Makers of inertial units, and the laboratories that check them, need a precision three-axis test turntable. It turns a unit about three axes that cross in one point, at commanded angles and rates, to calibrate gyros and accelerometers and to replay recorded motion. Runs last for hours in an indoor laboratory, and the unit is wired to its test equipment throughout. Staff load it by hand while standing, so each axis must hold still without power, and the drives must not start while it is held.

A separate control cabinet supplies 310 V, 24 V and 5 V. Customers' fixtures take M6 screws, eight on an 80 mm circle and eight on a 160 mm circle. The table is anchored to a concrete pad with M16 bolts.

The maker is a mid-sized machine builder. It cuts, machines, grinds, welds, bends and paints metal, and buys in castings, forgings, extrusions, mouldings, heat treatment, electronics and catalogue parts.

| Target | Value |
|---|---|
| Yearly volume | 30 |
| Payload | 200 mm cube, 10.5 kg |
| Travel | endless on all axes |
| Rate, outer / middle / inner | 150 / 250 / 450 deg/s |
| Acceleration, same order | 550 / 750 / 1150 deg/s² |
| Angular accuracy | 10 arc seconds |
| Wobble of any axis | ±5 arc seconds |
| Stop from full rate | within 0.3 s |
| Lines to the payload | at least 20, 2 A each |
| Crossing point above floor | 650 to 850 mm |
| Swept circle | at most 1050 mm |
| Mass without cabinet | at most 350 kg |
| Protection | IP20 |
| Build cost without cabinet | at most €45,000 |

---

## What the payload asks

The cube is bolted by one face, so its centre can't sit exactly on the axes without a very deep frame. I put the payload face 69 mm behind the crossing point. The cube's centre then lies 31 mm in front of it, and its weight gives 10.5 × 9.81 × 0.031 = 3.2 N m about the middle and inner axes. Its far corner turns at √(100² + 131²) = 165 mm. That radius sets the size of everything outside it.

## Three rings that clear each other

| Choice | Taken | Alternative | Why it loses |
|---|---|---|---|
| Outer axis | vertical, under a U-shaped yoke | horizontal | the outer motor would also carry any imbalance of everything inside it |
| Middle member | closed gimbal | half ring | each inner bearing would hang on a cantilever whose sag reverses as it turns |
| Drive | motor on the shaft | gears | 10 arc seconds at 100 mm radius is 0.005 mm, less than ordinary backlash |
| Bearings | preloaded ball bearings | air bearings | air supply and lapped journals on three axes don't suit the cost aim |

The gimbal's window is 340 mm wide at its narrowest, which leaves the cube's corner 5 mm. The gimbal's capped ends sweep 307 mm about the middle axis and pass the yoke's beam by just over 20 mm. The yoke seats 460 mm below the crossing point. With that point at 750 mm, 290 mm remains for the base and the outer drive.

Sideways, the pods end at 450 mm. Their corners sweep √(450² + 104²) = 462 mm, a circle of 924 mm. Short, wide motors keep it that small.

## Motors on the shafts

Inertias with payload are estimates, still to be tested. The middle and inner figures include the 3.2 N m of an unbalanced cube.

| Axis | Inertia, kg m² | Torque needed | Motor, rated / peak |
|---|---|---|---|
| Outer | 8.4 | 8.4 × 9.6 = 81 N m | 60 / 150 N m |
| Middle | 1.9 | 1.9 × 13.1 + 3.2 = 28 N m | 18 / 48 N m |
| Inner | 0.2 | 0.2 × 20.1 + 3.2 = 7 N m | 5 / 12 N m |

Full rate is reached in under 0.4 s, so the peak rating covers acceleration. Runs of hours aren't shown yet: constant full acceleration asks 81 N m of a motor rated 60, so the root-mean-square torque of the buyer's recorded motions must be worked out. The yoke's joint carries the largest peak easily: 150 N m on the yoke's eight M10 screws, at 70 mm radius, asks 270 N of friction from each. An M10 A2-70 screw tightened to half its yield gives 1,300 N at a friction of 0.1.

Each shaft is hollow. The outer bearings have a 160 mm bore so that the spindle can have a 100 mm hole for an 86 mm slip ring. Two opposite heads read each scale, and their mean cancels the ring's run-out.

## Wobble

Every axis runs in pairs of back-to-back angular-contact bearings, preloaded by spacers ground as a pair. The middle and inner axes are located at the encoder's end. At the motor's end the outer rings slide, with 1 mm of room, so that heat can't jam the axis.

Sliding needs play, and the inner axis tumbles, so all its play shows. A floating seat ground to a fixed 80 mm +0.002/+0.010 would miss the target. With a bearing 0.007 mm undersize the play is 0.017 mm. Half of that over the 356 mm between the bearing pairs is 4.9 arc seconds. The 0.1 left is 0.0002 mm over that length, less than a ball bearing's own running error. So the seat is ground 0.002 to 0.010 mm over its own measured bearings, for which the drawing's 80 mm stands. Then 0.005 mm over 356 mm is 2.9 arc seconds, and the 2.1 left give the bearings' running error 0.0036 mm. Spare bearings must be picked to size. The middle axis stays horizontal, so weight keeps its rings on one side, and 0.02 mm is enough there. The outer axis has one pair, 62 mm between centres. Its tilt must be worked out before release, and the spacers lengthened if it exceeds 5 arc seconds.

## Holding still without brakes

Brakes would add length and mass to every axis. I use balance, the motors and one hand bolt per axis. From full rate at peak torque, working against the cube's weight, the axes stop in about 0.15, 0.19 and 0.18 s. After a power cut only braking resistors act, and their stopping time has yet to be worked out.

A lever swings through 150 degrees and slides a 9.95 mm pin by 10 mm. The pin enters its socket by 7 mm and draws back 3 mm clear. A switch sees the pin's end only when it is drawn, and the drives are enabled only with all three drawn. The worst pin load is 150 N m at 123 mm, or 1,220 N. Acting 12.5 mm in front of the lock's nose, it bends the pin with 15,250 N mm there and about 7,260 N mm at the lever's cross hole. About 31 mm³ of section modulus is left at the hole, so the stress is 235 MPa. Even tripled for the hole's notch, it stays under the 1,300 MPa or so at which hardened 420 yields. One lock body serves all three axes, which helps the cost.

Two steel bars on the frame's front balance it when empty. Under the rated cube they move to the back of the payload plate and leave an estimated 0.2 N m. A counterweight in the upper boss balances the motor in the lower one.

## Pieces at thirty a year

Milled from solid, the yoke would start as a block of 0.754 × 0.23 × 0.57 m, about 265 kg, and would have no closed duct for cables. A sand casting needs only a pattern and one core. Iron would weigh 2.7 times as much at equal walls, against the mass limit and the outer motor, so only the base and its collar are iron.

| Pieces | Material | Process |
|---|---|---|
| Both base halves, collar | cast iron | sand cast, machined |
| Yoke, gimbal | aluminium A356 | cored sand casting, milled, seats honed in line |
| Inner frame, payload plate, stop bar, caps, connector bracket | aluminium 6061-T6 | milled |
| Encoder hubs | aluminium 6061-T6 | turned |
| Spindle, trunnions | alloy steel 42CrMo4 | turned, ground |
| Housings, spacers | steel C45 | turned, ground |
| Retainers, head ring, lid, lock bush, counterweight | steel C45 | turned |
| Lock bodies, block and arm, mirror block, balance bars | steel C45 | milled |
| Lock pins | stainless steel 420 | turned, hardened, ground |
| Lock end plates | stainless steel 304 | laser cut |
| Flat covers, lamp plate, base plates | aluminium 5052-H32 | laser cut |
| Spider, slip ring arms, trim weights, balance plates, mirror cover | mild steel S235 | laser cut |
| Junction board | FR4 | etched, soldered |

The yoke's arms and the gimbal's rails get 1 degree of draft, cores form the base's upright sides, and machined faces get stock. Bearings, motors, scales, read heads, slip rings, fans, connectors and the tower lamp are bought.

## Wiring through every axis

Endless travel rules out cable loops. Four connectors on the base feed the outer slip ring. Leads then run through the hollow beam and arms, the middle slip ring, the hollow gimbal and the inner slip ring to a connector on the frame. The payload gets 25 lines fused at 3 A. An earth lead follows the same path. Keyed plugs of different sizes can't be swapped between kinds.

## Building and servicing

The outer lock nut is 190 mm across and the stator's bore 192 mm, so no socket passes. The nut is tightened first and the stator glued in afterwards, so changing the outer bearings means breaking that bond. The outer rotor, scale and heads then go in from below, before the upper base is set on the lower one.

The frame goes into the gimbal, and the gimbal into the yoke, before their trunnions are fitted from outside. At the motor's end the 110 and 80 mm bearings come out through stator bores of 114 and 90 mm. The read heads of the two upper axes are reached under the caps, and their plugs there, under the beam's cover and behind a cover in the gimbal's window.

Two lifting eyes stand upright on the yoke's pods, 860 mm above the floor. In the base's sides, at 132 mm, they would sit well below the centre of mass, estimated at 360 mm. The table could then tip over in its slings, and DIN 580 eyes aren't rated for a pull square to their thread. On the pods, a spreader beam with its slings 730 mm apart pulls both straight, and each M10 eye carries 149 kg of its rated 230. That is 1,460 N, or about 8 MPa on the thread in the pod roof's 12 mm alone. At 295 mm from the spindle's screws it bends the yoke's beam with 430 N m, about 4 MPa on at least 100,000 mm³ of section modulus. About 157 kg hangs on the outer bearings and the lid's eight M5 screws, 190 N on each. The table is lifted without payload and with all three hand bolts shot. The beam must hang above the tower lamp, which stands between the slings and ends 1,194 mm above the floor.

## Check

| Target | Verdict |
|---|---|
| 30 a year | met: patterns for the castings, no other large tooling |
| Payload | not shown, even with the stop bar off: 5 mm at the swept corner, but a sharp-edged, centred cube has only 0.2 mm at the bay's 8 mm corner radii, less than the 0.3 mm of play in 6.6 mm screw holes; the bay's corners must be relieved |
| Fixture screws, M16 anchors | met: both M6 circles; four 18 mm holes |
| Endless travel | met: no stops, three slip rings |
| Rates, accelerations | to be tested; peak torque is at least 1.6 times the estimate |
| Accuracy | to be tested, after error mapping |
| Wobble | to be tested on all axes; play at the inner axis's loosest fit takes 2.9 of 5 arc seconds |
| Stop | to be tested; about 0.19 s worked out with power on |
| Held without power, no start | met for loading: hand bolts with switches, 7 mm into their sockets; not shown away from each bolt's one angle, where friction must hold the 0.2 N m left, or brakes be added |
| Payload lines | met: 25 at 3 A, for 20 at 2 A |
| Crossing point | met: 750 mm, within 650 to 850 |
| Swept circle | met: 924 mm of 1,050 |
| Mass | to be weighed; about 300 kg estimated |
| IP20 | met: vent slots 10 mm wide, under the 12 mm test finger, fans guarded |
| Cost | not costed, which must be done before release; ball bearings, shared locks and laser-cut covers serve it |

Weak spots that stay open:
- If the bars are left in front under the cube, about 3 N m of the inner motor's rated 5 goes into holding it, and a power cut lets it swing. The controller must refuse to run at that holding torque.
- The middle and inner read heads stand on bearing retainers, whose screws may take only 1 N m so that they stay flat; the clamping force this gives needs a sum.
- A lift hangs the base on the outer bearings, so the table must be set down gently; the shock they can bear needs one too.

design.py (build123d, millimetres) builds the pieces and their assembly, and ends with product, the parts list, where each made piece names the folder of its shop programs. Its other words: bodies: what moves as one, the first standing still; joins: how the copies of a body hold; joints: a tree, each at 0 in the pose drawn; after: joints that move first; holds_by: the pair that keeps a setting, or hand, or load; stops: copies that meet at the end of a range; followers: pushed along until they touch; cables: drawn only; order: each copy with the way it comes from, and how far; show: about six seconds of the product at work; carries: the load of its use; yearly: how many are made in a year; spec: the ratings, loads, sizes and flows of such a product; drives: what moves each axis; tools: tool points with their payload; tolerances: datums, sizes and fits that matter, by piece. Part 1 of 4:

FILE: design.py
"""Three-axis precision rate table: base, yoke, gimbal and inner frame, each on a direct drive."""
from dataclasses import dataclass
from functools import cache
from math import atan2, cos, degrees, radians, sin, sqrt, tan
from typing import NamedTuple

from build123d import *


# ---------------------------------------------------------------- sizes
HEIGHT = 750                        # floor to the point where the three axes cross
DRAFT, POCKET_DRAFT = 1, 2          # degrees, on faces that stay as cast
LEAD_IN, PILOT_PLAY, BOND_GAP, SEAT_TIGHT = 0.6, 0.04, 0.06, 0.01
GROUND_PLAY = 0.02                  # of a ground pilot in a honed seat, wherever it places an axis
SLIDE_PLAY, SLIDE_BAND = 0.006, 0.004    # of the inner axis's floating bearings, plus or minus: their seat is ground over their own measured size, drawn as 80
STOCK, DRILL_POINT = 3, 140         # on cast faces that are machined; the drills' point

# Base: a square with cut corners, in two halves
BASE_HALF, BASE_CUT, BASE_SEAM, BASE_TOP = 257, 117, 157, 252
BASE_SLANT = (2 * BASE_HALF - BASE_CUT) / sqrt(2)
BASE_WALL, SHELF_T, SHELF_BORE = 16, 33, 400
BASE_HUB_D, BASE_HUB_T, BASE_RIB_W, BASE_DOWEL_R = 372, 36, 34, 250
FOOT_T, FOOT_R, ANCHOR_AT, ANCHOR_D = 20, 10, 224, 18                 # M16 anchors
FOOT_FILLET = 3                                                       # against hot tears
BASE_SCREW_PCD, BASE_SCREW_SUNK = 440, 60                             # screws under the plugs
VENT_W, VENT_H, VENT_PITCH, VENT_COUNT, VENT_Z = 10, 70, 24, 7, 70    # air outlet in the back wall
FAN, FAN_T, FAN_PITCH, FAN_BORE, FAN_Y, FAN_Z = 70, 25, 61.5, 66, 53, 206    # 70 mm fan, holes 61.5 apart
FAN_WINDOW, FAN_WINDOW_R, FAN_WINDOW_DEEP = 74, 5, 28
FAN_PLATE, FAN_PLATE_SCREWS = (198, 83), (94, 36)
PANEL, PANEL_Z, PANEL_SCREW_Y, PANEL_WINDOW, PANEL_WINDOW_R = (122, 84), 77, 56, (96, 72), 8
SOCKET_AT, SOCKET_Z = (29, 20), 71
PANEL_SUNK, PANEL_PLAY = 3, 1                                         # fan plate and connector plate lie flush, in cast recesses
SOCKET_FLANGE, SOCKET_FLANGE_T, SOCKET_PITCH, SOCKET_D, SOCKET_L, SOCKET_HOLE = 28, 2.5, 21.6, 20, 14, 18.5
PLATE_T, PLATE_R, HEAVY_T, SLAB_T = 3.04, 5, 4.76, 9.53               # stock sheet and plate
NAMEPLATE, NAMEPLATE_T, NAMEPLATE_Z = (76, 46), 0.91, 204
COLLAR_D, COLLAR_TOP, LID_D, LID_T = 376, 270, 360, 6
COLLAR_PCD, LID_PCD, LID_BORE, BASE_BORE = 330, 262, 194, 280
BUSH_D, BUSH_T, BUSH_SCREW_X = 38, 11, 12

# Yoke, about the crossing point; its outline holds at the faces of the arms
YOKE_IN, YOKE_OUT, ARM_Y, BEAM_Y, BEAM_X = 254, 364, 90, 110, 129
BEAM_TOP, BEAM_UNDER, KNEE_IN, KNEE_OUT, KNEE_IN_R, KNEE_OUT_R = -330, -456, -289, -368, 35, 55
YOKE_PAD_D, YOKE_SEAT = 230, -460
POD_END, POD_Y, POD_TOP, POD_UNDER, POD_CUT, POD_CAP_END = 377, 104, 110, -108, 47, 450
YOKE_WALL, POD_WALL, YOKE_FLOOR, YOKE_ROOF, CORE_R = 12, 20, -436, -348, 5
CORE_BENDS = (110, 215)
BEAM_COVER_D, BEAM_COVER_PCD, BEAM_COVER_SEAT, BEAM_OPENING = 194, 174, -334, 160
POD_CABLE_HOLES, POD_CABLE_D = [(68, -84), (-68, -84)], 19
POD_CAP_SCREWS = [(72, 81), (-72, 81), (-92, -84), (92, -84)]
CAP_END_T, CAP_FOOT, CAP_PLAY, CAP_BAY = 6, 12, 0.4, 36
LAMP_X, LAMP_PLATE, LAMP_PCD, LAMP_WAY = -290, 64, 40, 10
EYE_X = 364.5                                                         # lifting eyes, upright over the pods' end walls
MIRROR_X, MIRROR_Z, MIRROR_BLOCK = 365, -161, (17, 30, 27)            # on the left arm's outside
MIRROR_COVER_L, MIRROR_AT, MIRROR_SIGHT, MIRROR_COVER_SCREWS = 25, (-2.5, 0), 7, [(3.5, -11), (3.5, 11)]
MIRROR_D, MIRROR_T, MIRROR_FLAT_D, MIRROR_SCREWS = 12.7, 3, 38, [(0, -4.5), (0, 4.5)]

# Gimbal, about the crossing point; its outline holds at the faces of the rails
GIMBAL_X, GIMBAL_Y, GIMBAL_KNEE, GIMBAL_R = 231, 70, 214, 65
WINDOW_X, WINDOW_Z, WINDOW_R = 171, 154, 42
BOSS_HALF, BOSS_CUT, BOSS_END, BOSS_CAP_END = 94, 24, 253, 292
GIMBAL_WALL, BOSS_FLOOR, BOSS_ROOF, RAIL_PAD_D, RAIL_PAD_IN, RAIL_PAD_OUT = 8, 168, 237, 112, 184, 213
RAIL_COVER_D, RAIL_COVER_T, RAIL_COVER_SEAT, RAIL_COVER_PCD, RAIL_OPENING = 108, 3.42, 173.5, 92, 76
BOSS_CABLE_HOLES, BOSS_CABLE_D, BOSS_CAP_SCREW = [(-78, 46), (-78, -46)], 16, 72
TRIM, TRIM_Z, TRIM_PCD, TRIM_TURN = (60, 44), 122, 36, -15

# Inner frame, about the crossing point
FRAME_HALF, FRAME_CUT, FRAME_FRONT, FRAME_BACK = 133, 19, -58, 57
BAY, BAY_R = 205, 8                                                   # takes the rated cube of 200 once the stop bar is off
LIP_HALF, LIP_R, PAYLOAD_FACE = 117, 8, 69
GUSSET_W, GUSSET_Z, TOP_GUSSET_W = 14, 80, 180
POCKET_Y, POCKET_FLOOR, POCKET_FROM, POCKET_TO, POCKET_R = 45, 110, 8, 119, 5
SIDE_HOLE_D, SIDE_HOLE_Z, RECESS_FROM, RECESS_DEEP = 40, 64, 56, 6
RIM_LINE, RIM_SCREW, RIM_SPARE, RIM_SLOT, RIM_SLOT_DEEP, FRAME_WELL = 117, 79, 47, (25, 10), 12, 25
TABLE_T, TABLE_FLOOR, TABLE_RIM, TABLE_RIB, TABLE_HUB_D, TABLE_BORE, TABLE_SCREW = 15, 6, 96, 16, 60, 26, 109.5
TABLE_STEP, TABLE_DOWELS = 40, (52, 47)                               # M6 at every 40 on eight radial lines
TABLE_PINS, REAR_BAR_X = [(TABLE_SCREW, -45), (-TABLE_SCREW, 45)], 106.5
DOWEL_SLOT_L, DOWEL_SLOT_DEEP = 7, 9
STOP_BAR, STOP_BAR_Z, STOP_BAR_SCREW = (176, 20, 8), -88, 70
STOP_PIN_X, STOP_PIN_D, STOP_PIN_L, STOP_PIN_IN = 58, 3, 8, 5
STOP_SLOT_L, STOP_PIN_DEEP = 4, STOP_PIN_L - STOP_PIN_IN + 0.5
BAR_W, BAR_L, BAR_T, BAR_CUT = 32, 188, 11.5, 3
BRACKET, BRACKET_EARS, BRACKET_EAR_T, BRACKET_SCREW, BRACKET_ROOM = (64, 32, 26), 84, 4, 37, (48, 22, 16)
FRAME_WAY_D, FRAME_WAY_X, FRAME_EARTH_X = 8, 5, 17.5

# Hand bolts: X runs from the nose to the tail, Z stands off the face that they are screwed to
LOCK_L, LOCK_W, LOCK_AXIS, LOCK_BORE, LOCK_EDGE = 62, 22, 13, 10, 1.5
LOCK_H = LOCK_AXIS + LOCK_W / 2
LOCK_FOOT_FROM, LOCK_FOOT_W, LOCK_FOOT_T, LOCK_FOOT_R = 5, 40, 4, 3
LOCK_SCREWS = [(x, y) for x in (11.5, 56) for y in (-16, 16)]
LOCK_END_SCREWS = [(x, y) for x in (-7.5, 7.5) for y in (-7.5, 7.5)]
LEVER_AT, LEVER_SWING, LOCK_TRAVEL, LEVER_D, LEVER_R, LEVER_BALL, LEVER_SEAT = 22, 75, 10, 5, 35, 10, 4.2
SLOT_W, SLOT_FLOOR, SLOT_LINE = 9, 11.7, [(23.4, 16), (23.7, 4.5), (30.3, -4.5), (30.6, -16)]
NOTCH_W, NOTCH_TOP, NOTCH_LINES = 6, 17, [((22.4, 16), (22.4, 4.5)), ((22.4, 8.5), (25.2, 2.5)), ((23.6, 6), (27.6, 1.2))]      # the slot is stepped where a helix would twist
PIN_D, PIN_TIP, LONG_PIN_TIP, PIN_END, TAIL_D, TAIL_END = 9.95, -16, -14, 42, 6, 85       # each pin enters 7 and draws back 3 clear
PIN_CLEAR = 7.6                                                       # a socket comes to its lock from this far off, so that its rim misses the pin
CATCH, CATCH_DEEP = (13.5, 10.1), 12        # the pins' sockets are long across the travel, since the bolts stand on cast faces
# A spring plunger drops into a dimple of the pin at each end: its 25 N on the 45 degree flank ask about 6 N of the lever
PLUNGER_AT, PLUNGER_D, PLUNGER_L, PLUNGER_TOP, BALL_D, BALL_STROKE, DIMPLE_D = 36, 6, 14, 7.85, 3.5, 1, 3
# The switch sees the pin's end only once the pin has left its socket; it stands with the plunger in a hole of the casting
SWITCH_AT, SWITCH_D, SWITCH_PITCH, SWITCH_L, SWITCH_TOP, LOCK_WAY_AT, LOCK_WAY_D = 51, 5, 0.5, 12, 7.7, 45, 25
SWITCH_NUT = (7, 2.5)                                                 # across its flats, high
OUTER_LOCK_Z, MIDDLE_LOCK_X, INNER_LOCK_Z = -453, 255, -160
BLOCK_FROM, BLOCK_TO, BLOCK_FOOT_W, BLOCK_FOOT_T, BLOCK_UNDER = 201, 248, 47, 6, 34
BLOCK_SCREWS = [(x, y) for x in (5.5, 24) for y in (-18, 18)]
ARM_W, ARM_TOP, ARM_UNDER, ARM_TOE, ARM_TOE_L, ARM_FOOT_W, ARM_FOOT_T, ARM_SCREW_X = 18, -119, -133, -151, 20, 54, 8, 19

# Inside the joints
RETAINER_SPIGOT, RETAINER_T, RECESS, SPIGOT_L, RELIEF_W = 3, 6, 3, 4, 4
CLAMP_GAP = 1                       # under lid and retainers, more than a pair of bearings may be short, so that the screws clamp them
FLOAT = 1                           # behind the bearings at a motor's end, whose outer rings slide: only the encoder's end locates an axis
WEIGHT_BORE, WEIGHT_T, WEIGHT_PLAY, WEIGHT_WAY, WEIGHT_SCREWS = 52, 22, 0.2, 25, [(-40, 0), (40, 0)]
MOTOR_LEAD, GROMMET_D = (123, 30), 19      # radius and angle at which the spider holds the outer motor's lead off the encoder ring
HEAD, HEAD_GAP, HEAD_PITCH, RING_T, RING_W = (30, 16, 22), 0.8, 18, 10, 10
HEAD_RING_D, HEAD_RING_BORE, HEAD_RING_L, HEAD_RING_PCD, HEAD_RING_FLOOR, HEAD_POCKET = 286, 234, 30, 264, 6, (40, 133)
V_RING_OUT, V_RING_FITTED, V_RING_TIGHT = 8, 12, 2
ROTOR_PIN_D, ROTOR_PIN_IN = 4, 6
BOARD, BOARD_T, BOARD_X, BOARD_SCREWS, BOARD_LIFT = (42, 76), 1.6, 166, (16.5, 33.5), 12
BOARD_PLUGS = {"J1": (14, 0), "J2": (0, 27), "J3": (0, -27), "J4": (-14, -3.75)}      # supply, two fans, lamp and bolt switches
SPIDER_ARM, EARTH_POINT, LUG_T, WASHER_T = (176, 160), (160, -68), 0.8, 0.5

# Keyed plugs, by the size of their nose: no two kinds mate. Their contacts snap in once the cable is threaded
PLUGS = {"Motor": (12, 8), "Power": (16, 8), "Signal": (28, 7), "Sensor": (22, 7), "Encoder": (9, 6), "Lamp": (8, 5), "Switch": (6, 5)}
PLUG_NOSE, PLUG_GRIP, PLUG_KEY, PLUG_RIM, PLUG_TIGHT = 7, 11, 1.5, 1, 0.04
JACK_L, JACK_AXIS, JACK_FOOT, JACK_EAR, SPIDER_JACK_X = 16, 10, 3.5, 8, 174            # the sockets that are screwed to a face


@dataclass(frozen=True)
class Drive:
    """One size of direct drive. Z runs along the shaft from the face that its flange is bolted to"""
    flange: tuple        # diameter, thickness
    flange_screws: tuple  # thread, circle
    spigot: float
    bore: float
    shoulder: float
    start: float         # of the first bearing
    bearing: tuple       # bore, outside, width
    lip: float           # bore of the shoulders that the outer rings bear on
    spacer: float
    nut: tuple           # outside, width, pitch
    journal: float
    end_screws: tuple    # thread, circle
    web: float
    motor: tuple         # outside, air gap's diameter, stack, coil heads, poles
    stack_at: float
    nose: tuple          # diameter, from, to
    body: float
    mount: tuple         # the housing's flange: from, to
    retainer: tuple      # outside, thread, circle
    encoder: tuple       # ring's diameter, its seat
    hub_top: float
    slip: tuple          # case's diameter, from, to; stub's diameter, its length; flange; circle

    top = property(lambda a: a.start + 2 * a.bearing[2] + a.spacer)
    thread_end = property(lambda a: a.top + a.nut[1] + 2)
    end = property(lambda a: a.thread_end + 4)
    floor = property(lambda a: a.top + RETAINER_SPIGOT)
    mount_d = property(lambda a: a.body + 22)
    mount_pcd = property(lambda a: a.body + 11)
    head_r = property(lambda a: a.encoder[0] / 2 + HEAD_GAP + HEAD[1] / 2)


OUTER = Drive(flange=(190, 16), flange_screws=(10, 140), spigot=112, bore=100, shoulder=182, start=24, bearing=(160, 240, 38), lip=222, spacer=24,
             nut=(190, 25, 3), journal=150, end_screws=(8, 125), web=10, motor=(250, 192, 50, 10, 32), stack_at=160, nose=(278, 60, 222), body=280,
             mount=(20, 38), retainer=(LID_D, 5, LID_PCD), encoder=(229, 240), hub_top=181, slip=(86, -30, 246, 36, 28, 124, 108))
MIDDLE = Drive(flange=(104, 19), flange_screws=(6, 89), spigot=56, bore=40, shoulder=77, start=27, bearing=(70, 110, 20), lip=101, spacer=16,
              nut=(92, 12, 2), journal=64, end_screws=(5, 52), web=7, motor=(160, 114, 45, 7, 20), stack_at=107, nose=(135, 21, 72), body=170,
              mount=(POD_END - GIMBAL_X, POD_END - GIMBAL_X + 10), retainer=(146, 5, 124), encoder=(115, 104), hub_top=112, slip=(38, 0, 153, 18, 22, 66, 54))
INNER = Drive(flange=(98, 17), flange_screws=(6, 78), spigot=40, bore=26, shoulder=57, start=25, bearing=(50, 80, 16), lip=73, spacer=8,
             nut=(70, 11, 1.5), journal=46, end_screws=(4, 36), web=7, motor=(130, 90, 28, 7, 16), stack_at=89, nose=(100, 19, 54), body=140,
             mount=(BOSS_END - FRAME_HALF, BOSS_END - FRAME_HALF + 8), retainer=(108, 4, 92), encoder=(75, 86), hub_top=94, slip=(24, 50, 125, 12, 21, 48, 38))
SLIP_FLANGE_T, DOWEL_D, DOWEL_L, DOWEL_PLAY = 3, 6, 16, 0.2
DOWEL_TIGHT, DOWEL_TIGHT_IN_IRON = 0.03, 0.01                          # grey iron bears little strain
PIN_TIGHT, PIN_PLAY, COLLAR_PLAY = 0.02, 0.02, 0.16                    # small pins, pressed and slipped; the collar's two large pilots
OUTER_ARM_AT = OUTER.nose[2] + HEAD_RING_L

# Sockets by what they lead to. Under the spider: kind and Y. On a slip ring's arm: kind, radius and angle. In the turning end of a slip ring: kind and place
SPIDER_JACKS = {"outer motor": ("Motor", 62), "outer ring, power": ("Power", 34), "outer ring, sensors": ("Sensor", 2), "outer ring, signals": ("Signal", -36)}
ARM_JACKS = {MIDDLE: {"middle ring, signals": ("Signal", 65, 309), "middle ring, power": ("Power", 65, 231)}, INNER: {"inner ring, signals": ("Signal", 57, 150)}}
RING_PORTS = {
    OUTER: {"to middle motor": ("Motor", (18, -8)), "to middle ring, power": ("Power", (-12, 22)), "to middle ring, signals": ("Signal", (-10, -6)), "to lamp": ("Lamp", (-14, 8)),
            "to middle head 1": ("Encoder", (-12, -29)), "to middle head 2": ("Encoder", (-12, -19)), "to outer switch": ("Switch", (4, -33)), "to middle switch": ("Switch", (18, -24))},
    MIDDLE: {"to inner motor": ("Motor", (-4, 10)), "to inner switch": ("Switch", (8, 9)), "to inner ring, signals": ("Signal", (0, 0)),
             "to inner head 1": ("Encoder", (6, -9)), "to inner head 2": ("Encoder", (-6, -9))},
    INNER: {}}

# Screws by thread: pitch, clearance hole, counterbore, head, key
PITCH = {2.5: 0.45, 3: 0.5, 4: 0.7, 5: 0.8, 6: 1, 8: 1.25, 10: 1.5}
CLEAR = {2.5: 2.9, 3: 3.4, 4: 4.5, 5: 5.5, 6: 6.6, 8: 9, 10: 11}
COUNTERBORE = {3: 6.5, 4: 8, 5: 9.5, 6: 11, 8: 14, 10: 18}
HEAD_D = {2.5: 4.5, 3: 5.5, 4: 7, 5: 8.5, 6: 10, 8: 13, 10: 16}
KEY = {2.5: 2, 3: 2.5, 4: 3, 5: 4, 6: 5, 8: 6, 10: 8}
STANDS, HANGS = (Align.CENTER, Align.CENTER, Align.MIN), (Align.CENTER, Align.CENTER, Align.MAX)


# ---------------------------------------------------------------- patterns, faces and holes
def polar(r, angle):
    return (r * cos(radians(angle)), r * sin(radians(angle)))


def circle_of(pcd, count, first=0):
    return [polar(pcd / 2, first + k * 360 / count) for k in range(count)]


def corners(x, y):
    return [(x, y), (-x, y), (-x, -y), (x, -y)]


def around(centres, points):
    return [(x + u, y + v) for x, y in centres for u, v in points]


def both_halves(points):
    return points + [(-x, y) for x, y in reversed(points)]


def octagon(half, cut):
    return both_halves([(half - cut, -half), (half, cut - half), (half, half - cut), (half - cut, half)])


def above(z):
    return Plane((0, 0, z), (1, 0, 0), (0, 0, 1))


def below(z):
    return Plane((0, 0, z), (1, 0, 0), (0, 0, -1))


def side(angle, r, z=0):
    """The upright face that looks toward angle, r from the middle; its y is up."""
    return Plane((*polar(r, angle), z), (*polar(1, angle + 90), 0), (*polar(1, angle), 0))


RIGHT, BACK, LEFT, FRONT = 0, 90, 180, 270


class Holes(NamedTuple):
    """A group of like holes, drilled into a face."""
    name: str
    face: Plane
    points: list
    d: float
    depth: float
    thread: tuple = ()     # size, depth
    bore: tuple = ()       # diameter, depth
    sink: float = 0
    ream: tuple = ()       # diameter, depth
    through: bool = False
    pitch: float = 0       # of a fine thread

    def places(self, lift=0):
        """Where a screw's head or a pin's middle lies, for each hole."""
        return [self.face.location * Pos(x, y, lift - (self.bore[1] if self.bore else 0)) for x, y in self.points]


def tapped(name, face, points, m, depth, through=False, drilled=0):
    return Holes(name, face, points, round(m - PITCH[m], 2 if m < 3 else 1), drilled or depth + (0 if through else 3 * PITCH[m]), thread=(m, depth), through=through or bool(drilled))


def plain(name, face, points, d, depth, through=True):
    return Holes(name, face, points, d, depth, through=through)


def cleared(name, face, points, m, depth, sunk=0, countersunk=False):
    return Holes(name, face, points, CLEAR[m], depth, bore=(COUNTERBORE[m], sunk) if sunk else (), sink=2.24 * m * countersunk, through=True)


def reamed(name, face, points, d, depth, through=False):
    return Holes(name, face, points, round(d - 0.2, 1), depth + (0 if through else 1), ream=(d, depth), through=through)


def dowel_seat(face, points, tight=DOWEL_TIGHT):
    return reamed("dowels", face, points, DOWEL_D - tight, DOWEL_L / 2)


def dowel_way(face, points):
    """The dowel only clocks this piece: a spigot or the screws locate it, and friction carries the torque."""
    return plain("dowels", face, points, DOWEL_D + DOWEL_PLAY, DOWEL_L / 2 + 1, through=False)


def drill(*groups):
    """Cuts groups of holes from the part that is being built."""
    for h in groups:
        r, deep = h.d / 2, h.depth + 0.2 * h.through
        size, step = h.thread or h.bore or h.ream or (h.d, 0)
        wide = size / 2
        if h.sink:
            wall = [(h.sink / 2, 0), (r, r - h.sink / 2), (r, -deep)]
        elif 0 < step < h.depth:
            wall = [(wide, 0), (wide, -step), (r, -step), (r, -deep)]
        else:
            wall = [(wide, 0), (wide, -deep)]
        tip = (0, -deep - r / tan(radians(DRILL_POINT / 2)))
        cutter = Solid.revolve(Face(Wire.make_polygon([(x, 0, z) for x, z in [(0, 0), *wall, tip]])), 360, Axis.Z)
        with Locations(h.face), Locations(*h.points):
            add(cutter, mode=Mode.SUBTRACT)


def outline(points, plane=Plane.XY, radii=()):
    """A sketch of one polygon; radii rounds its corners, all alike or each by its own."""
    radii = radii if isinstance(radii, (list, tuple)) else [radii] * len(points)
    with BuildSketch(plane) as sketch:
        Polygon(*points, align=None)
        for point, r in zip(points, radii):
            if r:
                fillet(sketch.vertices().sort_by_distance((*point, 0))[0], r)
    return sketch.sketch


def broken(points):
    """A half section (r, z) in which each corner that names a third size gets that chamfer."""
    out = []
    for k, (r, z, *c) in enumerate(points):
        for r2, z2, *_ in (points[k - 1], points[(k + 1) % len(points)]) if c else ():
            run = sqrt((r2 - r) ** 2 + (z2 - z) ** 2)
            out.append((r + (r2 - r) * c[0] / run, z + (z2 - z) * c[0] / run))
        out += [] if c else [(r, z)]
    return out


def turn(section):
    revolve(outline(broken(section), Plane.XZ), Axis.Z)


def ring_section(bore, outside, z0, z1, edge=LEAD_IN):
    return [(bore / 2, z0, edge), (outside / 2, z0, edge), (outside / 2, z1, edge), (bore / 2, z1, edge)]


def tapered(sketch, plane, height, angle):
    """The sketch, drawn on plane and raised from it, with its sides leaning in by angle."""
    with BuildPart() as part:
        extrude(plane * sketch, height, dir=plane.z_dir)
        draft([f for f in part.faces() if abs(f.normal_at().dot(plane.z_dir)) < 0.5], plane, angle)
    return part.part


def drafted(points, radii, face_y, reach, grow=0):
    """A body that parts on the XZ plane: its outline, moved out by grow, holds at face_y and leans in from the parting."""
    with BuildPart() as part:
        with BuildSketch(mode=Mode.PRIVATE) as parting:
            add(outline(points, radii=radii))
            offset(amount=grow + face_y * tan(radians(DRAFT)), kind=Kind.INTERSECTION)
        add(tapered(parting.sketch, Plane.XZ, reach, DRAFT))
        mirror(about=Plane.XZ)
    return part.part


# ---------------------------------------------------------------- base
BASE_OUTLINE = octagon(BASE_HALF, BASE_CUT)
BASE_SCREWS, BASE_DOWELS = circle_of(BASE_SCREW_PCD, 8), circle_of(2 * BASE_DOWEL_R, 2, 45)
FANS = [(-FAN_Y, 0), (FAN_Y, 0)]
FAN_SCREWS = around(FANS, corners(FAN_PITCH / 2, FAN_PITCH / 2))
FAN_PLATE_POINTS = [(k * FAN_PLATE_SCREWS[0], s * FAN_PLATE_SCREWS[1]) for k in (-1, 0, 1) for s in (-1, 1)]
PANEL_POINTS = [(-PANEL_SCREW_Y, 0), (PANEL_SCREW_Y, 0)]
SOCKETS = around([(0, SOCKET_Z - PANEL_Z)], corners(*SOCKET_AT))
SOCKET_SCREWS = corners(SOCKET_PITCH / 2, SOCKET_PITCH / 2)
VENTS = [((k - (VENT_COUNT - 1) / 2) * VENT_PITCH, 0) for k in range(VENT_COUNT)]
FAN_FACE, PANEL_FACE = side(RIGHT, BASE_HALF - PANEL_SUNK, FAN_Z), side(RIGHT, BASE_HALF - PANEL_SUNK, PANEL_Z)
VENT_FACE, STUD_POINT = side(BACK, BASE_HALF, VENT_Z), (0, SOCKET_Z - PANEL_Z)

LOWER_BASE_HOLES = [
    plain("anchors", above(FOOT_T), corners(ANCHOR_AT, ANCHOR_AT), ANCHOR_D, FOOT_T),
    tapped("upper base", above(BASE_SEAM), BASE_SCREWS, 10, 22, drilled=SHELF_T),
    dowel_seat(above(BASE_SEAM), BASE_DOWELS, DOWEL_TIGHT_IN_IRON),
    tapped("connector plate", PANEL_FACE, PANEL_POINTS, 4, 9)]
BASE_SCREW_HOLES = cleared("base screws", above(BASE_TOP), BASE_SCREWS, 10, BASE_TOP - BASE_SEAM, sunk=BASE_SCREW_SUNK)
UPPER_BASE_HOLES = [
    BASE_SCREW_HOLES,
    tapped("collar", above(BASE_TOP), circle_of(COLLAR_PCD, 8), 8, 18, drilled=BASE_HUB_T),
    dowel_way(below(BASE_SEAM), [(x, -y) for x, y in BASE_DOWELS]),
    tapped("fan plate", FAN_FACE, FAN_PLATE_POINTS, 3, 7)]


@cache
def lower_base_room():
    """Open to the floor, under a shelf that takes the upper half's screws."""
    with BuildPart() as room:
        add(tapered(outline(octagon(BASE_HALF - BASE_WALL + 2, BASE_CUT - BASE_WALL / 2), radii=16), Plane.XY, BASE_SEAM - SHELF_T, POCKET_DRAFT))
        fillet(room.faces().sort_by(Axis.Z)[-1].edges(), CORE_R)
        with Locations((0, 0, BASE_SEAM - SHELF_T)):
            Cone(SHELF_BORE / 2, SHELF_BORE / 2 - 2 * SHELF_T * tan(radians(POCKET_DRAFT)), 2 * SHELF_T, align=STANDS)
    return room.part


def lower_base_skin(height=BASE_SEAM):
    with BuildPart() as skin:
        Box(4 * BASE_HALF, 4 * BASE_HALF, FOOT_T, align=STANDS)
        extrude(outline(corners(BASE_SLANT, BASE_SLANT)).rotate(Axis.Z, 45), height)
        fillet([e for e in skin.edges().filter_by_position(Axis.Z, FOOT_T, FOOT_T) if e.center().length < BASE_SLANT + 5], FOOT_FILLET)
        extrude(outline(corners(BASE_HALF, BASE_HALF), radii=FOOT_R), height, mode=Mode.INTERSECT)
    return skin.part


def plate_recess(face, size, r):
    with BuildSketch() as recess:
        RectangleRounded(size[0] + 2 * PANEL_PLAY, size[1] + 2 * PANEL_PLAY, r + PANEL_PLAY)
    return tapered(recess.sketch, face, PANEL_SUNK + 1, -POCKET_DRAFT)


def lower_base_openings():
    with BuildPart() as openings:
        with BuildSketch(PANEL_FACE), Locations((0, SOCKET_Z - PANEL_Z)):
            RectangleRounded(*PANEL_WINDOW, PANEL_WINDOW_R)
        with BuildSketch(VENT_FACE), Locations(*VENTS):
            SlotOverall(VENT_H, VENT_W, rotation=90)
        extrude(amount=-BASE_WALL - 5, taper=POCKET_DRAFT)
        add(plate_recess(PANEL_FACE, PANEL, PLATE_R))
    return openings.part


def make_lower_base():
    with BuildPart() as part:
        add(lower_base_skin())
        add([lower_base_room(), lower_base_openings()], mode=Mode.SUBTRACT)
        drill(*LOWER_BASE_HOLES)
    return part.part


@cache
def upper_base_room():
    """The air space round the drive, with eight ribs for the screws and a hub for the collar."""
    with BuildPart() as room:
        with BuildSketch(mode=Mode.PRIVATE) as plan:
            Polygon(*octagon(BASE_HALF - BASE_WALL + 1, BASE_CUT - BASE_WALL / 2), align=None)
            with PolarLocations(BASE_SCREW_PCD / 2 + 40, 8):
                SlotCenterToCenter(80, BASE_RIB_W, mode=Mode.SUBTRACT)
            fillet([v for v in plan.vertices() if Vector(v).length > BASE_HALF - BASE_WALL], 12)
        add(tapered(plan.sketch, above(BASE_SEAM), BASE_TOP - BASE_SEAM - BASE_WALL, POCKET_DRAFT))
        with Locations((0, 0, BASE_TOP - BASE_HUB_T)):
            Cone(BASE_HUB_D / 2 - 6, BASE_HUB_D / 2 + 2, BASE_HUB_T, align=STANDS, mode=Mode.SUBTRACT)
        fillet(room.faces().sort_by(Axis.Z)[-1].edges(), CORE_R)
    return room.part


def fan_windows():
    with BuildPart() as windows:
        with BuildSketch(FAN_FACE), Locations(*FANS):
            RectangleRounded(FAN_WINDOW, FAN_WINDOW, FAN_WINDOW_R)
        extrude(amount=-FAN_WINDOW_DEEP, taper=DRAFT)
        add(plate_recess(FAN_FACE, FAN_PLATE, PLATE_R - 2))
    return windows.part


def make_upper_base():
    with BuildPart() as part:
        extrude(outline(BASE_OUTLINE, above(BASE_SEAM)), BASE_TOP - BASE_SEAM)
        add(upper_base_room(), mode=Mode.SUBTRACT)
        bore(above(BASE_TOP), BASE_BORE, BASE_HUB_T)
        add(fan_windows(), mode=Mode.SUBTRACT)
        drill(*UPPER_BASE_HOLES)
    return part.part


def bore(face, d, depth, lead=LEAD_IN):
    """A round seat with a lead-in, cut into a face of the part that is being built."""
    with Locations(face):
        Cylinder(d / 2, depth, align=HANGS, mode=Mode.SUBTRACT)
        if lead:
            Cone(d / 2, d / 2 + lead, lead, align=HANGS, mode=Mode.SUBTRACT)


FAN_PLATE_HOLES = [cleared("plate screws", above(PLATE_T), FAN_PLATE_POINTS, 3, PLATE_T), cleared("fan screws", above(PLATE_T), FAN_SCREWS, 4, PLATE_T)]
PANEL_HOLES = [cleared("plate screws", above(PLATE_T), PANEL_POINTS, 4, PLATE_T), tapped("connectors", above(PLATE_T), around(SOCKETS, SOCKET_SCREWS), 3, PLATE_T, through=True),
               plain("earth stud", above(PLATE_T), [STUD_POINT], 4, PLATE_T)]


def make_fan_plate():
    with BuildPart() as part:
        with BuildSketch():
            RectangleRounded(*FAN_PLATE, PLATE_R - 2)
            with Locations(*FANS):
                Circle(FAN_BORE / 2, mode=Mode.SUBTRACT)
        extrude(amount=PLATE_T)
        drill(*FAN_PLATE_HOLES)
    return part.part


def make_connector_plate():
    with BuildPart() as part:
        with BuildSketch():
            RectangleRounded(*PANEL, PLATE_R)
            with Locations(*SOCKETS):
                Circle(SOCKET_HOLE / 2, mode=Mode.SUBTRACT)
        extrude(amount=PLATE_T)
        drill(*PANEL_HOLES)
    return part.part


def make_nameplate():
    with BuildPart() as part:
        with BuildSketch():
            RectangleRounded(*NAMEPLATE, 1)
        extrude(amount=NAMEPLATE_T)
    return part.part


# ---------------------------------------------------------------- the three drives
def flange_points(a):
    return circle_of(a.flange_screws[1], 8, 22.5)


def dowel_point(a):
    return [(a.flange_screws[1] / 2, 0)]


def end_points(a):
    return circle_of(a.end_screws[1], 6)


def rotor_pin_point(a):
    return [(0, a.end_screws[1] / 2)]


def head_points(a):
    """Two heads stand opposite each other: the mean of their angles is free of the ring's run-out."""
    return corners(HEAD_PITCH / 2, a.head_r)


def jack_ear(kind):
    """Where a socket's screw stands; the socket lies on XY with its mouth toward X."""
    return (-JACK_L / 2, PLUGS[kind][0] / 2 + PLUG_RIM + JACK_EAR / 2)


def ear_points(jacks):
    return [tuple((place * Pos(*jack_ear(kind))).position)[:2] for kind, place in jacks.values()]


def spider_jacks():
    return {name: (kind, below(0).location * Pos(SPIDER_JACK_X, -y)) for name, (kind, y) in SPIDER_JACKS.items()}


def arm_jacks(a):
    return {name: (kind, Rot(0, 0, angle) * Pos(r, 0, PLATE_T)) for name, (kind, r, angle) in ARM_JACKS[a].items()}


def motor_jack(a):
    return "Motor", Pos(0, -a.mount_pcd / 2, a.mount[1]) * Rot(0, 0, 180) * Pos(*jack_ear("Motor")).inverse()


def spigot_d(a):
    return a.spigot - (PILOT_PLAY if a is OUTER else GROUND_PLAY)


def shaft_section(a):
    """Spigot, flange, shoulder, bearing seat, nut thread and the journal that centres rotor or encoder hub."""
    c, seat = LEAD_IN, (a.bearing[0] + SEAT_TIGHT) / 2
    spigot, journal = spigot_d(a) / 2, (a.journal - PILOT_PLAY) / 2
    return [(a.bore / 2, -SPIGOT_L, c), (spigot, -SPIGOT_L, c), (spigot, 0), (a.flange[0] / 2, 0, c), (a.flange[0] / 2, a.flange[1], c), (a.shoulder / 2, a.flange[1]),
            (a.shoulder / 2, a.start), (seat, a.start), (seat, a.thread_end, 0.65 * a.nut[2]), (journal, a.thread_end), (journal, a.end, c), (a.bore / 2, a.end, c)]


def relief(a):
    """Where the nut's thread runs out: diameter, from, to."""
    return a.bearing[0] - 1.5 * a.nut[2], a.top - 1, a.top - 1 + max(RELIEF_W, 2 * a.nut[2])


def shaft_holes(a):
    m, t = a.flange_screws[0], a.flange[1]
    fixing = tapped("yoke", below(0), flange_points(a), m, 20) if a is OUTER else cleared("flange screws", above(t), flange_points(a), m, t, sunk=m + 1)
    return [fixing, dowel_way(below(0), dowel_point(a)), tapped("rotor or hub", above(a.end), end_points(a), a.end_screws[0], 2.5 * a.end_screws[0]),
            reamed("rotor pin", above(a.end), rotor_pin_point(a), ROTOR_PIN_D - PIN_TIGHT, ROTOR_PIN_IN)]


def make_shaft(a):
    with BuildPart() as part:
        turn(shaft_section(a))
        d, z0, z1 = relief(a)
        revolve(outline([(d / 2, z0), (a.shoulder / 2, z0), (a.shoulder / 2, z1), (d / 2, z1)], Plane.XZ), Axis.Z, mode=Mode.SUBTRACT)
        drill(*shaft_holes(a))
    return part.part


def bearing_seat(a, motor):
    """At the motor's end the outer rings have room to slide. The inner axis tumbles, so all of its room shows as wobble."""
    return a.bearing[1] + (SLIDE_PLAY if a is INNER else GROUND_PLAY) * motor


def housing_section(a, motor):
    """Steel cup: bearing seat and stator seat in one bore. It also screens the payload from the magnets."""
    c, (nose, z0, z1), (f0, f1), floor = LEAD_IN, a.nose, a.mount, a.floor - CLAMP_GAP
    pilot, stator, room = (nose - GROUND_PLAY) / 2, (a.motor[0] + BOND_GAP) / 2, a.motor[0] / 2 - 2.5
    seat, lip = bearing_seat(a, motor) / 2, a.start - FLOAT * motor
    return [(a.lip / 2, z0, c), (pilot, z0, 1), (pilot, z1), (a.body / 2, z1, 1), (a.body / 2, f0), (a.mount_d / 2, f0, c), (a.mount_d / 2, f1, c),
            (stator, f1, 1), (stator, a.stack_at), (room, a.stack_at), (room, floor), (seat, floor, 1), (seat, lip), (a.lip / 2, lip)]


def housing_holes(a, motor):
    """The motor's end has no retainer: its nut and bearings come out through the stator's bore."""
    face, t, r = above(a.mount[1]), a.mount[1] - a.mount[0], a.mount_pcd / 2
    flange = cleared("flange screws", face, circle_of(a.mount_pcd, 8, 22.5), 5, t)
    if motor:
        return [flange, tapped("earth screw", face, [(-r, 0)], 4, t, through=True), tapped("socket", face, [(0, -r)], 3, t, through=True)]
    return [flange, tapped("earth screw", face, [(0, -r)], 4, t, through=True), tapped("slip ring arm", face, circle_of(a.mount_pcd, 2), 4, t, through=True),
            tapped("retainer", above(a.floor - CLAMP_GAP), circle_of(a.retainer[2], 6), a.retainer[1], 2 * a.retainer[1])]


def make_housing(a, motor):
    with BuildPart() as part:
        turn(housing_section(a, motor))
        drill(*housing_holes(a, motor))
    return part.part


def collar_section(a=OUTER):
    """The collar is the flange of the outer axis's housing: bearings from above, stator from below."""
    c, (sleeve, z0, z1), (f0, f1) = LEAD_IN, a.nose, a.mount
    stator, room, pilot = (a.motor[0] + BOND_GAP) / 2, a.motor[0] / 2 - 2.5, (a.body - COLLAR_PLAY) / 2
    return [(a.bearing[1] / 2, f0, 1), (COLLAR_D / 2, f0, 1.5), (COLLAR_D / 2, f1, c), (pilot, f1), (pilot, z0), (sleeve / 2, z0 + 3), (sleeve / 2, z1, 1), (stator, z1, 1),
            (stator, a.stack_at), (room, a.stack_at), (room, a.top + 14), (a.lip / 2, a.top + 14, c), (a.lip / 2, a.top), (a.bearing[1] / 2, a.top)]


HEAD_RING_SCREWS, SPIDER_SCREWS = circle_of(HEAD_RING_PCD, 3, 60), circle_of(HEAD_RING_PCD, 3)
COLLAR_HOLES = [cleared("base screws", below(OUTER.mount[0]), circle_of(COLLAR_PCD, 8), 8, OUTER.mount[1] - OUTER.mount[0], sunk=9),
                tapped("lid", below(OUTER.mount[0]), circle_of(LID_PCD, 8, 22.5), 5, 12),
                tapped("head ring", above(OUTER.nose[2]), HEAD_RING_SCREWS, 5, 13)]


def make_collar():
    with BuildPart() as part:
        turn(collar_section())
        drill(*COLLAR_HOLES)
    return part.part


def lid_section(a=OUTER):
    """Z up from its underside; its spigot holds the upper bearing's outer ring down."""
    c, spigot, drop = LEAD_IN, a.bearing[1] / 2 - 0.1, a.mount[0] - a.start - CLAMP_GAP
    return [(a.lip / 2, drop, c), (spigot, drop, c), (spigot, 0), (LID_D / 2, 0), (LID_D / 2, LID_T, 1.5), (LID_BORE / 2, LID_T, c), (LID_BORE / 2, 0), (a.lip / 2, 0)]


BUSH_Y = -BEAM_Y - LOCK_AXIS
BUSH_SCREWS = [(-BUSH_SCREW_X, -2), (BUSH_SCREW_X, -2)]
LID_HOLES = [cleared("lid screws", above(LID_T), circle_of(LID_PCD, 8, 22.5), 5, LID_T, countersunk=True),
             tapped("lock bush", above(LID_T), around([(0, BUSH_Y)], BUSH_SCREWS), 4, LID_T, through=True)]


def make_collar_lid():
    with BuildPart() as part:
        turn(lid_section())
        drill(*LID_HOLES)
    return part.part


def retainer_section(a):
    c, spigot, top = LEAD_IN, a.bearing[1] / 2 - 0.1, a.floor + RETAINER_T
    return [(a.lip / 2, a.top, c), (spigot, a.top, c), (spigot, a.floor), (a.retainer[0] / 2, a.floor, c), (a.retainer[0] / 2, top, c), (a.lip / 2, top, c)]


def retainer_holes(a):
    face = above(a.floor + RETAINER_T)
    return [cleared("retainer screws", face, circle_of(a.retainer[2], 6), a.retainer[1], RETAINER_T), tapped("read head", face, head_points(a), 3, RETAINER_T, through=True)]


def make_retainer(a):
    with BuildPart() as part:
        turn(retainer_section(a))
        drill(*retainer_holes(a))
    return part.part


def spacer_section(a, outer):
    """The two spacers are ground as a pair; they set the preload of the back-to-back bearings."""
    return ring_section(a.lip, a.bearing[1] - 0.2, 0, a.spacer) if outer else ring_section(a.bearing[0] + 0.2, a.shoulder, 0, a.spacer)


def make_spacer(a, outer):
    with BuildPart() as part:
        turn(spacer_section(a, outer))
    return part.part


def hub_section(a):
    """Carries the encoder ring, which is dialled in on its pilot, and the slip ring in its bore. The outer axis's hub is a cup that stands on the rotor's web."""
    c, (ring, seat), hole = LEAD_IN, a.encoder, a.slip[0] / 2 + 0.1
    pilot, rim = ring / 2 - RING_W - 0.05, ring / 2 - 1
    if a is OUTER:
        foot, neck, spigot = a.end + a.web, a.journal / 2 + 2, (a.bore - PILOT_PLAY) / 2
        return [(hole, foot - SPIGOT_L, c), (spigot, foot - SPIGOT_L, c), (spigot, foot), (neck, foot, c), (neck, seat - 7), (rim, seat - 7, c), (rim, seat), (pilot, seat),
                (pilot, seat + 5, c), (neck - 5, seat + 5, c), (neck - 5, a.hub_top), (hole, a.hub_top, c)]
    return [(a.journal / 2, a.end - RECESS, c), (rim, a.end - RECESS, c), (rim, seat), (pilot, seat), (pilot, a.hub_top, c), (hole, a.hub_top, c), (hole, a.end), (a.journal / 2, a.end)]


def ring_points(a):
    return circle_of(a.encoder[0] - RING_W, 6, 30)


def slip_points(a):
    return circle_of(a.slip[6], 3, 30)


def hub_holes(a):
    m, foot = a.end_screws[0], a.end + a.web * (a is OUTER)
    rim_t = 7 if a is OUTER else a.encoder[1] - a.end + RECESS
    return [cleared("hub screws", above(a.hub_top), end_points(a), m, a.hub_top - foot, sunk=m + 0.5),
            tapped("encoder ring", above(a.encoder[1]), ring_points(a), 3, rim_t, through=True),
            tapped("slip ring", above(a.hub_top), slip_points(a), 3, 6.5),
            plain("rotor pin", above(a.hub_top), rotor_pin_point(a), ROTOR_PIN_D + DOWEL_PLAY, a.hub_top - foot)]


def make_hub(a):
    with BuildPart() as part:
        turn(hub_section(a))
        drill(*hub_holes(a))
    return part.part


def stub_hole(a):
    """A hole with a flat, in the sketch that is being drawn: it keeps the slip ring's core from turning."""
    r = a.slip[3] / 2 + 0.2
    add(Face(Wire.make_circle(r)) & Pos(0, -1.5) * Face.make_rect(3 * r, 2 * r), mode=Mode.SUBTRACT)


def arm_holes(a):
    return [cleared("arm screws", above(PLATE_T), circle_of(a.mount_pcd, 2) + WEIGHT_SCREWS * (a is INNER), 4, PLATE_T),
            tapped("sockets", above(PLATE_T), ear_points(arm_jacks(a)), 3, PLATE_T, through=True)]


def make_slip_ring_arm(a):
    with BuildPart() as part:
        with BuildSketch():
            SlotCenterToCenter(a.mount_pcd - 4, 14)
            Circle(a.slip[3] / 2 + 7)
            for kind, r, angle in ARM_JACKS[a].values():
                width = jack_ear(kind)[1] + JACK_EAR
                with Locations(Rot(0, 0, angle) * Pos(r / 2, (width - JACK_EAR) / 2)):
                    RectangleRounded(r, width, 3)
            stub_hole(a)
        extrude(amount=PLATE_T)
        drill(*arm_holes(a))
    return part.part


WEIGHT_SECTION = ring_section(WEIGHT_BORE, INNER.motor[0] - WEIGHT_PLAY, -WEIGHT_T, 0)
WEIGHT_HOLES = [tapped("arm", above(0), WEIGHT_SCREWS, 4, 9), plain("read heads' plugs", above(0), circle_of(2 * INNER.head_r, 2, 90), WEIGHT_WAY, WEIGHT_T),
                plain("tip of the socket's screw", above(0), ear_points(arm_jacks(INNER)), 5, 3, through=False)]


def make_counterweight():
    """Lies in the upper boss and balances the motor in the lower one, so that the gimbal, which has no brake, doesn't swing."""
    with BuildPart() as part:
        turn(WEIGHT_SECTION)
        drill(*WEIGHT_HOLES)
    return part.part


OUTER_HEAD_SEAT = OUTER.nose[2] + HEAD_RING_FLOOR
HEAD_RING_HOLES = [cleared("ring screws", above(OUTER_ARM_AT), HEAD_RING_SCREWS, 5, HEAD_RING_L, sunk=5.5), tapped("spider", above(OUTER_ARM_AT), SPIDER_SCREWS, 5, 10, drilled=HEAD_RING_L),
                   tapped("read heads", above(OUTER_HEAD_SEAT), head_points(OUTER), 3, HEAD_RING_FLOOR, through=True)]


def head_ring_section():
    """Centred on the collar's end. It walls in the outer scale, and its two heads are set from below, against the scale, before the spider closes it."""
    c, end, pilot = LEAD_IN, OUTER.nose[2], (OUTER.nose[0] + COLLAR_PLAY) / 2
    return [(HEAD_RING_BORE / 2, end, c), (pilot, end), (pilot, end - SPIGOT_L, c), (HEAD_RING_D / 2, end - SPIGOT_L, c), (HEAD_RING_D / 2, OUTER_ARM_AT, c), (HEAD_RING_BORE / 2, OUTER_ARM_AT, c)]


def head_pockets():
    width, r = HEAD_POCKET
    with BuildSketch() as pockets, PolarLocations(r - width / 2, 2, 90):
        RectangleRounded(width, width, POCKET_R)
    return pockets.sketch


def lead_notch():
    r, angle = MOTOR_LEAD
    with BuildSketch() as notch, PolarLocations(r - GROMMET_D / 2, 1, -angle):
        SlotCenterToCenter(GROMMET_D, GROMMET_D)
    return notch.sketch


def make_head_ring():
    with BuildPart() as part:
        turn(head_ring_section())
        extrude(above(OUTER_HEAD_SEAT) * head_pockets(), HEAD_RING_L, dir=(0, 0, 1), mode=Mode.SUBTRACT)
        extrude(above(OUTER.nose[2]) * lead_notch(), HEAD_RING_L, dir=(0, 0, 1), mode=Mode.SUBTRACT)
        drill(*HEAD_RING_HOLES)
    return part.part


BOARD_POINTS = around([(BOARD_X, 0)], corners(*BOARD_SCREWS))
SPIDER_HOLES = [cleared("ring screws", above(HEAVY_T), SPIDER_SCREWS, 5, HEAVY_T), tapped("sockets", above(HEAVY_T), ear_points(spider_jacks()), 3, HEAVY_T, through=True),
                plain("standoffs", above(HEAVY_T), BOARD_POINTS, 4.2, HEAVY_T), tapped("earth screw", above(HEAVY_T), [EARTH_POINT], 4, HEAVY_T, through=True)]


def make_spider():
    """Shuts the outer scale off from the fans' air and holds the slip ring's core; a hand reaches the board and sockets on its arm through the connector window."""
    with BuildPart() as part:
        with BuildSketch():
            Circle(HEAD_RING_D / 2)
            RectangleRounded(*SPIDER_ARM, 6, align=(Align.MIN, Align.CENTER))
            with Locations((BOARD_X, 0)):
                RectangleRounded(BOARD[0] + 6, BOARD[1] + 6, 6)
            with Locations(polar(*MOTOR_LEAD)):
                Circle(GROMMET_D / 2, mode=Mode.SUBTRACT)
            with GridLocations(0, 2 * OUTER.head_r, 1, 2):
                RectangleRounded(*[size + 2 * PLUG_RIM + 3 for size in PLUGS["Encoder"]], 2, mode=Mode.SUBTRACT)
            stub_hole(OUTER)
        extrude(amount=HEAVY_T)
        drill(*SPIDER_HOLES)
    return part.part

def make_junction_board():
    with BuildPart() as part:
        with BuildSketch():
            Rectangle(*BOARD)
            with Locations(*corners(*BOARD_SCREWS)):
                Circle(1.6, mode=Mode.SUBTRACT)
        extrude(amount=BOARD_T)
    return part.part


# ---------------------------------------------------------------- yoke
def pod_section(inset=0):
    y, top, under, slant = POD_Y - inset, POD_TOP - inset, POD_UNDER + inset, inset * (2 - sqrt(2))
    low = max(POD_Y - ARM_Y - slant, 0)
    return both_halves([(y - low, under), (y, under + low), (y, top - POD_CUT + slant), (y - POD_CUT + slant, top)])


def yoke_plan(inset=0, bends=(BEAM_X, YOKE_IN)):
    half = [(bends[0], inset - BEAM_Y), (bends[1], inset - ARM_Y), (POD_CAP_END, inset - ARM_Y)]
    return both_halves(half + [(x, -y) for x, y in reversed(half)])


def yoke_outline(top):
    """Up the right arm's outside to the corners in top, and down its inside; then the left arm."""
    right = [(BEAM_X, BEAM_UNDER), (YOKE_OUT, KNEE_OUT), *top, (YOKE_IN, KNEE_IN), (BEAM_X, BEAM_TOP)]
    radii = [0, KNEE_OUT_R, *[0] * len(top), KNEE_IN_R, 0]
    return both_halves(right), radii + radii[::-1]


@cache
def yoke_blank():
    """The outside as cast, with stock on the pods' ends and tops and under the pad."""
    section, haunch = pod_section(), POD_END + STOCK - YOKE_OUT
    raised = [(y - 5 * y / abs(y), z + 5) if z == POD_TOP else (y, z) for y, z in section]
    with BuildPart() as mask:
        extrude(outline(yoke_plan(), above(BEAM_UNDER - 10)), POD_UNDER - BEAM_UNDER + 10)
        extrude(outline(raised, Plane.YZ), POD_CAP_END, both=True)
    with BuildPart() as pad:
        add(drafted(around([(0, YOKE_SEAT + 10)], corners(YOKE_PAD_D, 9 + STOCK)), 0, BEAM_Y, YOKE_PAD_D))
        with Locations((0, 0, BEAM_UNDER + 1)):
            Cylinder(YOKE_PAD_D / 2, 20, align=HANGS, mode=Mode.INTERSECT)
    with BuildPart() as blank:
        foot = POD_UNDER + STOCK - haunch
        add(drafted(*yoke_outline([(YOKE_OUT, foot), (POD_END + STOCK, foot + haunch), (POD_END + STOCK, POD_TOP + STOCK - 1), (YOKE_IN, POD_TOP + STOCK - 1)]), ARM_Y, BEAM_Y + 1))
        add(mask.part, mode=Mode.INTERSECT)
        add(pad.part)
    return blank.part


def faces_edges(shape):
    """The edges between a drafted body's sides and its front and back."""
    broad = [f for f in shape.faces() if abs(f.normal_at().Y) > 0.9]
    edges = [e for f in broad for e in f.edges()]
    return [e for e in edges if sum(e.is_same(other) for other in edges) == 1]


@cache
def yoke_room():
    """One core: beam, arms and pods."""
    points, radii = yoke_outline([(YOKE_OUT, POD_UNDER + 36), (YOKE_IN, POD_UNDER + 36)])
    with BuildPart() as room:
        add(drafted(points, [r or (YOKE_WALL + 10) * (z > POD_UNDER) for (x, z), r in zip(points, radii)], ARM_Y, BEAM_Y, -YOKE_WALL))
        extrude(outline(yoke_plan(YOKE_WALL, CORE_BENDS)), HEIGHT, both=True, mode=Mode.INTERSECT)
        fillet(faces_edges(room.part), CORE_R)
        with Locations((0, 0, YOKE_FLOOR)):
            Cone(BEAM_Y - 8, BEAM_Y - 24, YOKE_FLOOR - BEAM_UNDER - 4, align=HANGS, mode=Mode.SUBTRACT)
        with Locations((0, 0, YOKE_ROOF)):
            Cone(BEAM_Y - 19, BEAM_Y - 4, BEAM_TOP - YOKE_ROOF - 3, align=STANDS, mode=Mode.SUBTRACT)
        with BuildPart(mode=Mode.PRIVATE) as pod:
            extrude(outline(pod_section(YOKE_WALL), side(RIGHT, YOKE_IN + POD_WALL), 9), POD_END - YOKE_IN - 2 * POD_WALL)
            fillet([e for f in pod.faces().filter_by(Axis.X) for e in f.edges()], CORE_R + 1)
        add(pod.part)
        add(pod.part.rotate(Axis.Z, 180))
    return room.part


def lock_seat(face, wall):
    return [tapped("hand bolt", face, LOCK_SCREWS, 4, wall + 2), plain("plunger and switch", face, [(LOCK_WAY_AT, 0)], LOCK_WAY_D, wall + 2)]


OUTER_LOCK = Plane((0, -BEAM_Y, OUTER_LOCK_Z), (0, 0, 1), (0, -1, 0))
MIDDLE_LOCK = Plane((MIDDLE_LOCK_X, -POD_Y, 0), (1, 0, 0), (0, -1, 0))
INNER_LOCK = Plane((0, BOSS_HALF, INNER_LOCK_Z), (0, 0, -1), (0, 1, 0))
POD_FACES = [side(RIGHT, POD_END), side(LEFT, POD_END)]
LAMP_SCREWS = circle_of(LAMP_PCD, 4, 45)
LAMP_FACE = Plane((LAMP_X, 0, POD_TOP), (1, 0, 0), (0, 0, 1))
MIRROR_FACE = side(LEFT, MIRROR_X, MIRROR_Z)
BEAM_COVER_POINTS = circle_of(BEAM_COVER_PCD, 4)
YOKE_SCREW_HOLES = cleared("spindle screws", above(YOKE_FLOOR), flange_points(OUTER), 10, YOKE_FLOOR - YOKE_SEAT, sunk=1.5)


def mount_holes(a, face, cap_screws, cable_holes, cable_d, wall):
    return [tapped("housing", face, circle_of(a.mount_pcd, 8, 22.5), 5, 14), tapped("cap", face, cap_screws, 5, 15), plain("cable ways", face, cable_holes, cable_d, wall + CORE_R + 2)]


YOKE_LOCK_SEATS = lock_seat(OUTER_LOCK, YOKE_WALL) + lock_seat(MIDDLE_LOCK, YOKE_WALL)
YOKE_EARTH = tapped("earth screw", above(YOKE_FLOOR), [(-OUTER.flange_screws[1] / 2, 0)], 4, 8)
EYE_HOLES = tapped("lifting eyes", above(POD_TOP), [(EYE_X, 0), (-EYE_X, 0)], 10, 20, drilled=POD_TOP - MIDDLE.body / 2)
YOKE_HOLES = [
    YOKE_SCREW_HOLES, dowel_seat(below(YOKE_SEAT), dowel_point(OUTER)),
    tapped("beam cover", above(BEAM_COVER_SEAT), BEAM_COVER_POINTS, 4, 8.5),
    tapped("lamp", LAMP_FACE, LAMP_SCREWS, 4, 8), plain("lamp cable", LAMP_FACE, [(0, 0)], LAMP_WAY, YOKE_WALL + 1),
    *YOKE_LOCK_SEATS, tapped("mirror block", MIRROR_FACE, MIRROR_SCREWS, 4, 9.5, drilled=YOKE_WALL + 1),
    *[h for face in POD_FACES for h in mount_holes(MIDDLE, face, POD_CAP_SCREWS, POD_CABLE_HOLES, POD_CABLE_D, POD_WALL)]]


def make_yoke():
    with BuildPart() as part:
        add(yoke_blank())
        with Locations((0, 0, YOKE_SEAT)):
            Box(2 * POD_END, 2 * YOKE_PAD_D, POD_TOP - YOKE_SEAT, align=STANDS, mode=Mode.INTERSECT)
        add(yoke_room(), mode=Mode.SUBTRACT)
        bore(below(YOKE_SEAT), OUTER.spigot, YOKE_FLOOR - YOKE_SEAT + 1)
        bore(above(BEAM_TOP + 4), BEAM_COVER_D + 1, BEAM_TOP + 4 - BEAM_COVER_SEAT, 0)
        bore(above(BEAM_COVER_SEAT), BEAM_OPENING, BEAM_COVER_SEAT - YOKE_ROOF + 1, 0)
        for face in POD_FACES:
            bore(face, MIDDLE.body + 1, POD_WALL + 1)
            bore(face.offset(YOKE_IN + POD_WALL - POD_END), MIDDLE.nose[0], POD_WALL + 3)
        bore(MIRROR_FACE.offset(2), MIRROR_FLAT_D, 2, 0)
        drill(*YOKE_HOLES, YOKE_EARTH, EYE_HOLES)
    return part.part


def cap_pocket(a, cable_holes, cable_d):
    """Centres the cap on the housing's flange; a bay leads to each cable way."""
    with BuildSketch() as pocket:
        Circle((a.mount_d + CAP_PLAY) / 2)
        for x, y in cable_holes:
            for lean in (-CAP_BAY, 0, CAP_BAY):
                u, v = polar((a.mount_d - cable_d - 5) / 2, degrees(atan2(y, x)) + lean)
                SlotCenterPoint(((x + u) / 2, (y + v) / 2), (x, y), cable_d + 3)
    return pocket.sketch


def cap_holes(points, length):
    return [cleared("cap screws", above(length), points, 5, length, sunk=length - CAP_FOOT)]


POD_CAP = (pod_section(), POD_CAP_END - POD_END, (MIDDLE, POD_CABLE_HOLES, POD_CABLE_D), POD_CAP_SCREWS)
BOSS_CAP = (octagon(BOSS_HALF, BOSS_CUT), BOSS_CAP_END - BOSS_END, (INNER, BOSS_CABLE_HOLES, BOSS_CABLE_D), corners(BOSS_CAP_SCREW, BOSS_CAP_SCREW))


def make_cap(section, length, pocket, screws):
    with BuildPart() as part:
        extrude(outline(section), length)
        chamfer(part.edges().filter_by(Axis.Z, reverse=True), LEAD_IN)
        extrude(cap_pocket(*pocket), length - CAP_END_T, mode=Mode.SUBTRACT)
        drill(*cap_holes(screws, length))
    return part.part


def make_pod_cap():
    return make_cap(*POD_CAP)


def make_boss_cap():
    return make_cap(*BOSS_CAP)


BEAM_COVER_HOLES = [cleared("cover screws", above(HEAVY_T), BEAM_COVER_POINTS, 4, HEAVY_T, countersunk=True)]
LAMP_PLATE_HOLES = [cleared("lamp screws", above(SLAB_T), LAMP_SCREWS, 4, SLAB_T)]


def make_beam_cover():
    with BuildPart() as part:
        Cylinder(BEAM_COVER_D / 2, HEAVY_T, align=STANDS)
        drill(*BEAM_COVER_HOLES)
    return part.part


def make_lamp_plate():
    with BuildPart() as part:
        with BuildSketch():
            RectangleRounded(LAMP_PLATE, LAMP_PLATE, PLATE_R)
            Circle(LAMP_WAY / 2, mode=Mode.SUBTRACT)
        extrude(amount=SLAB_T)
        drill(*LAMP_PLATE_HOLES)
    return part.part


MIRROR_SEAT = Plane((-MIRROR_BLOCK[0] / 2, 0, MIRROR_BLOCK[2] - MIRROR_COVER_L / 2), (0, 0, 1), (-1, 0, 0))
MIRROR_BLOCK_HOLES = [cleared("block screws", above(MIRROR_BLOCK[2]), MIRROR_SCREWS, 4, MIRROR_BLOCK[2], sunk=10), tapped("cover", MIRROR_SEAT, MIRROR_COVER_SCREWS, 3, 6.5)]
MIRROR_COVER_HOLES = [cleared("cover screws", above(PLATE_T), MIRROR_COVER_SCREWS, 3, PLATE_T), plain("sight", above(PLATE_T), [MIRROR_AT], MIRROR_SIGHT, PLATE_T)]
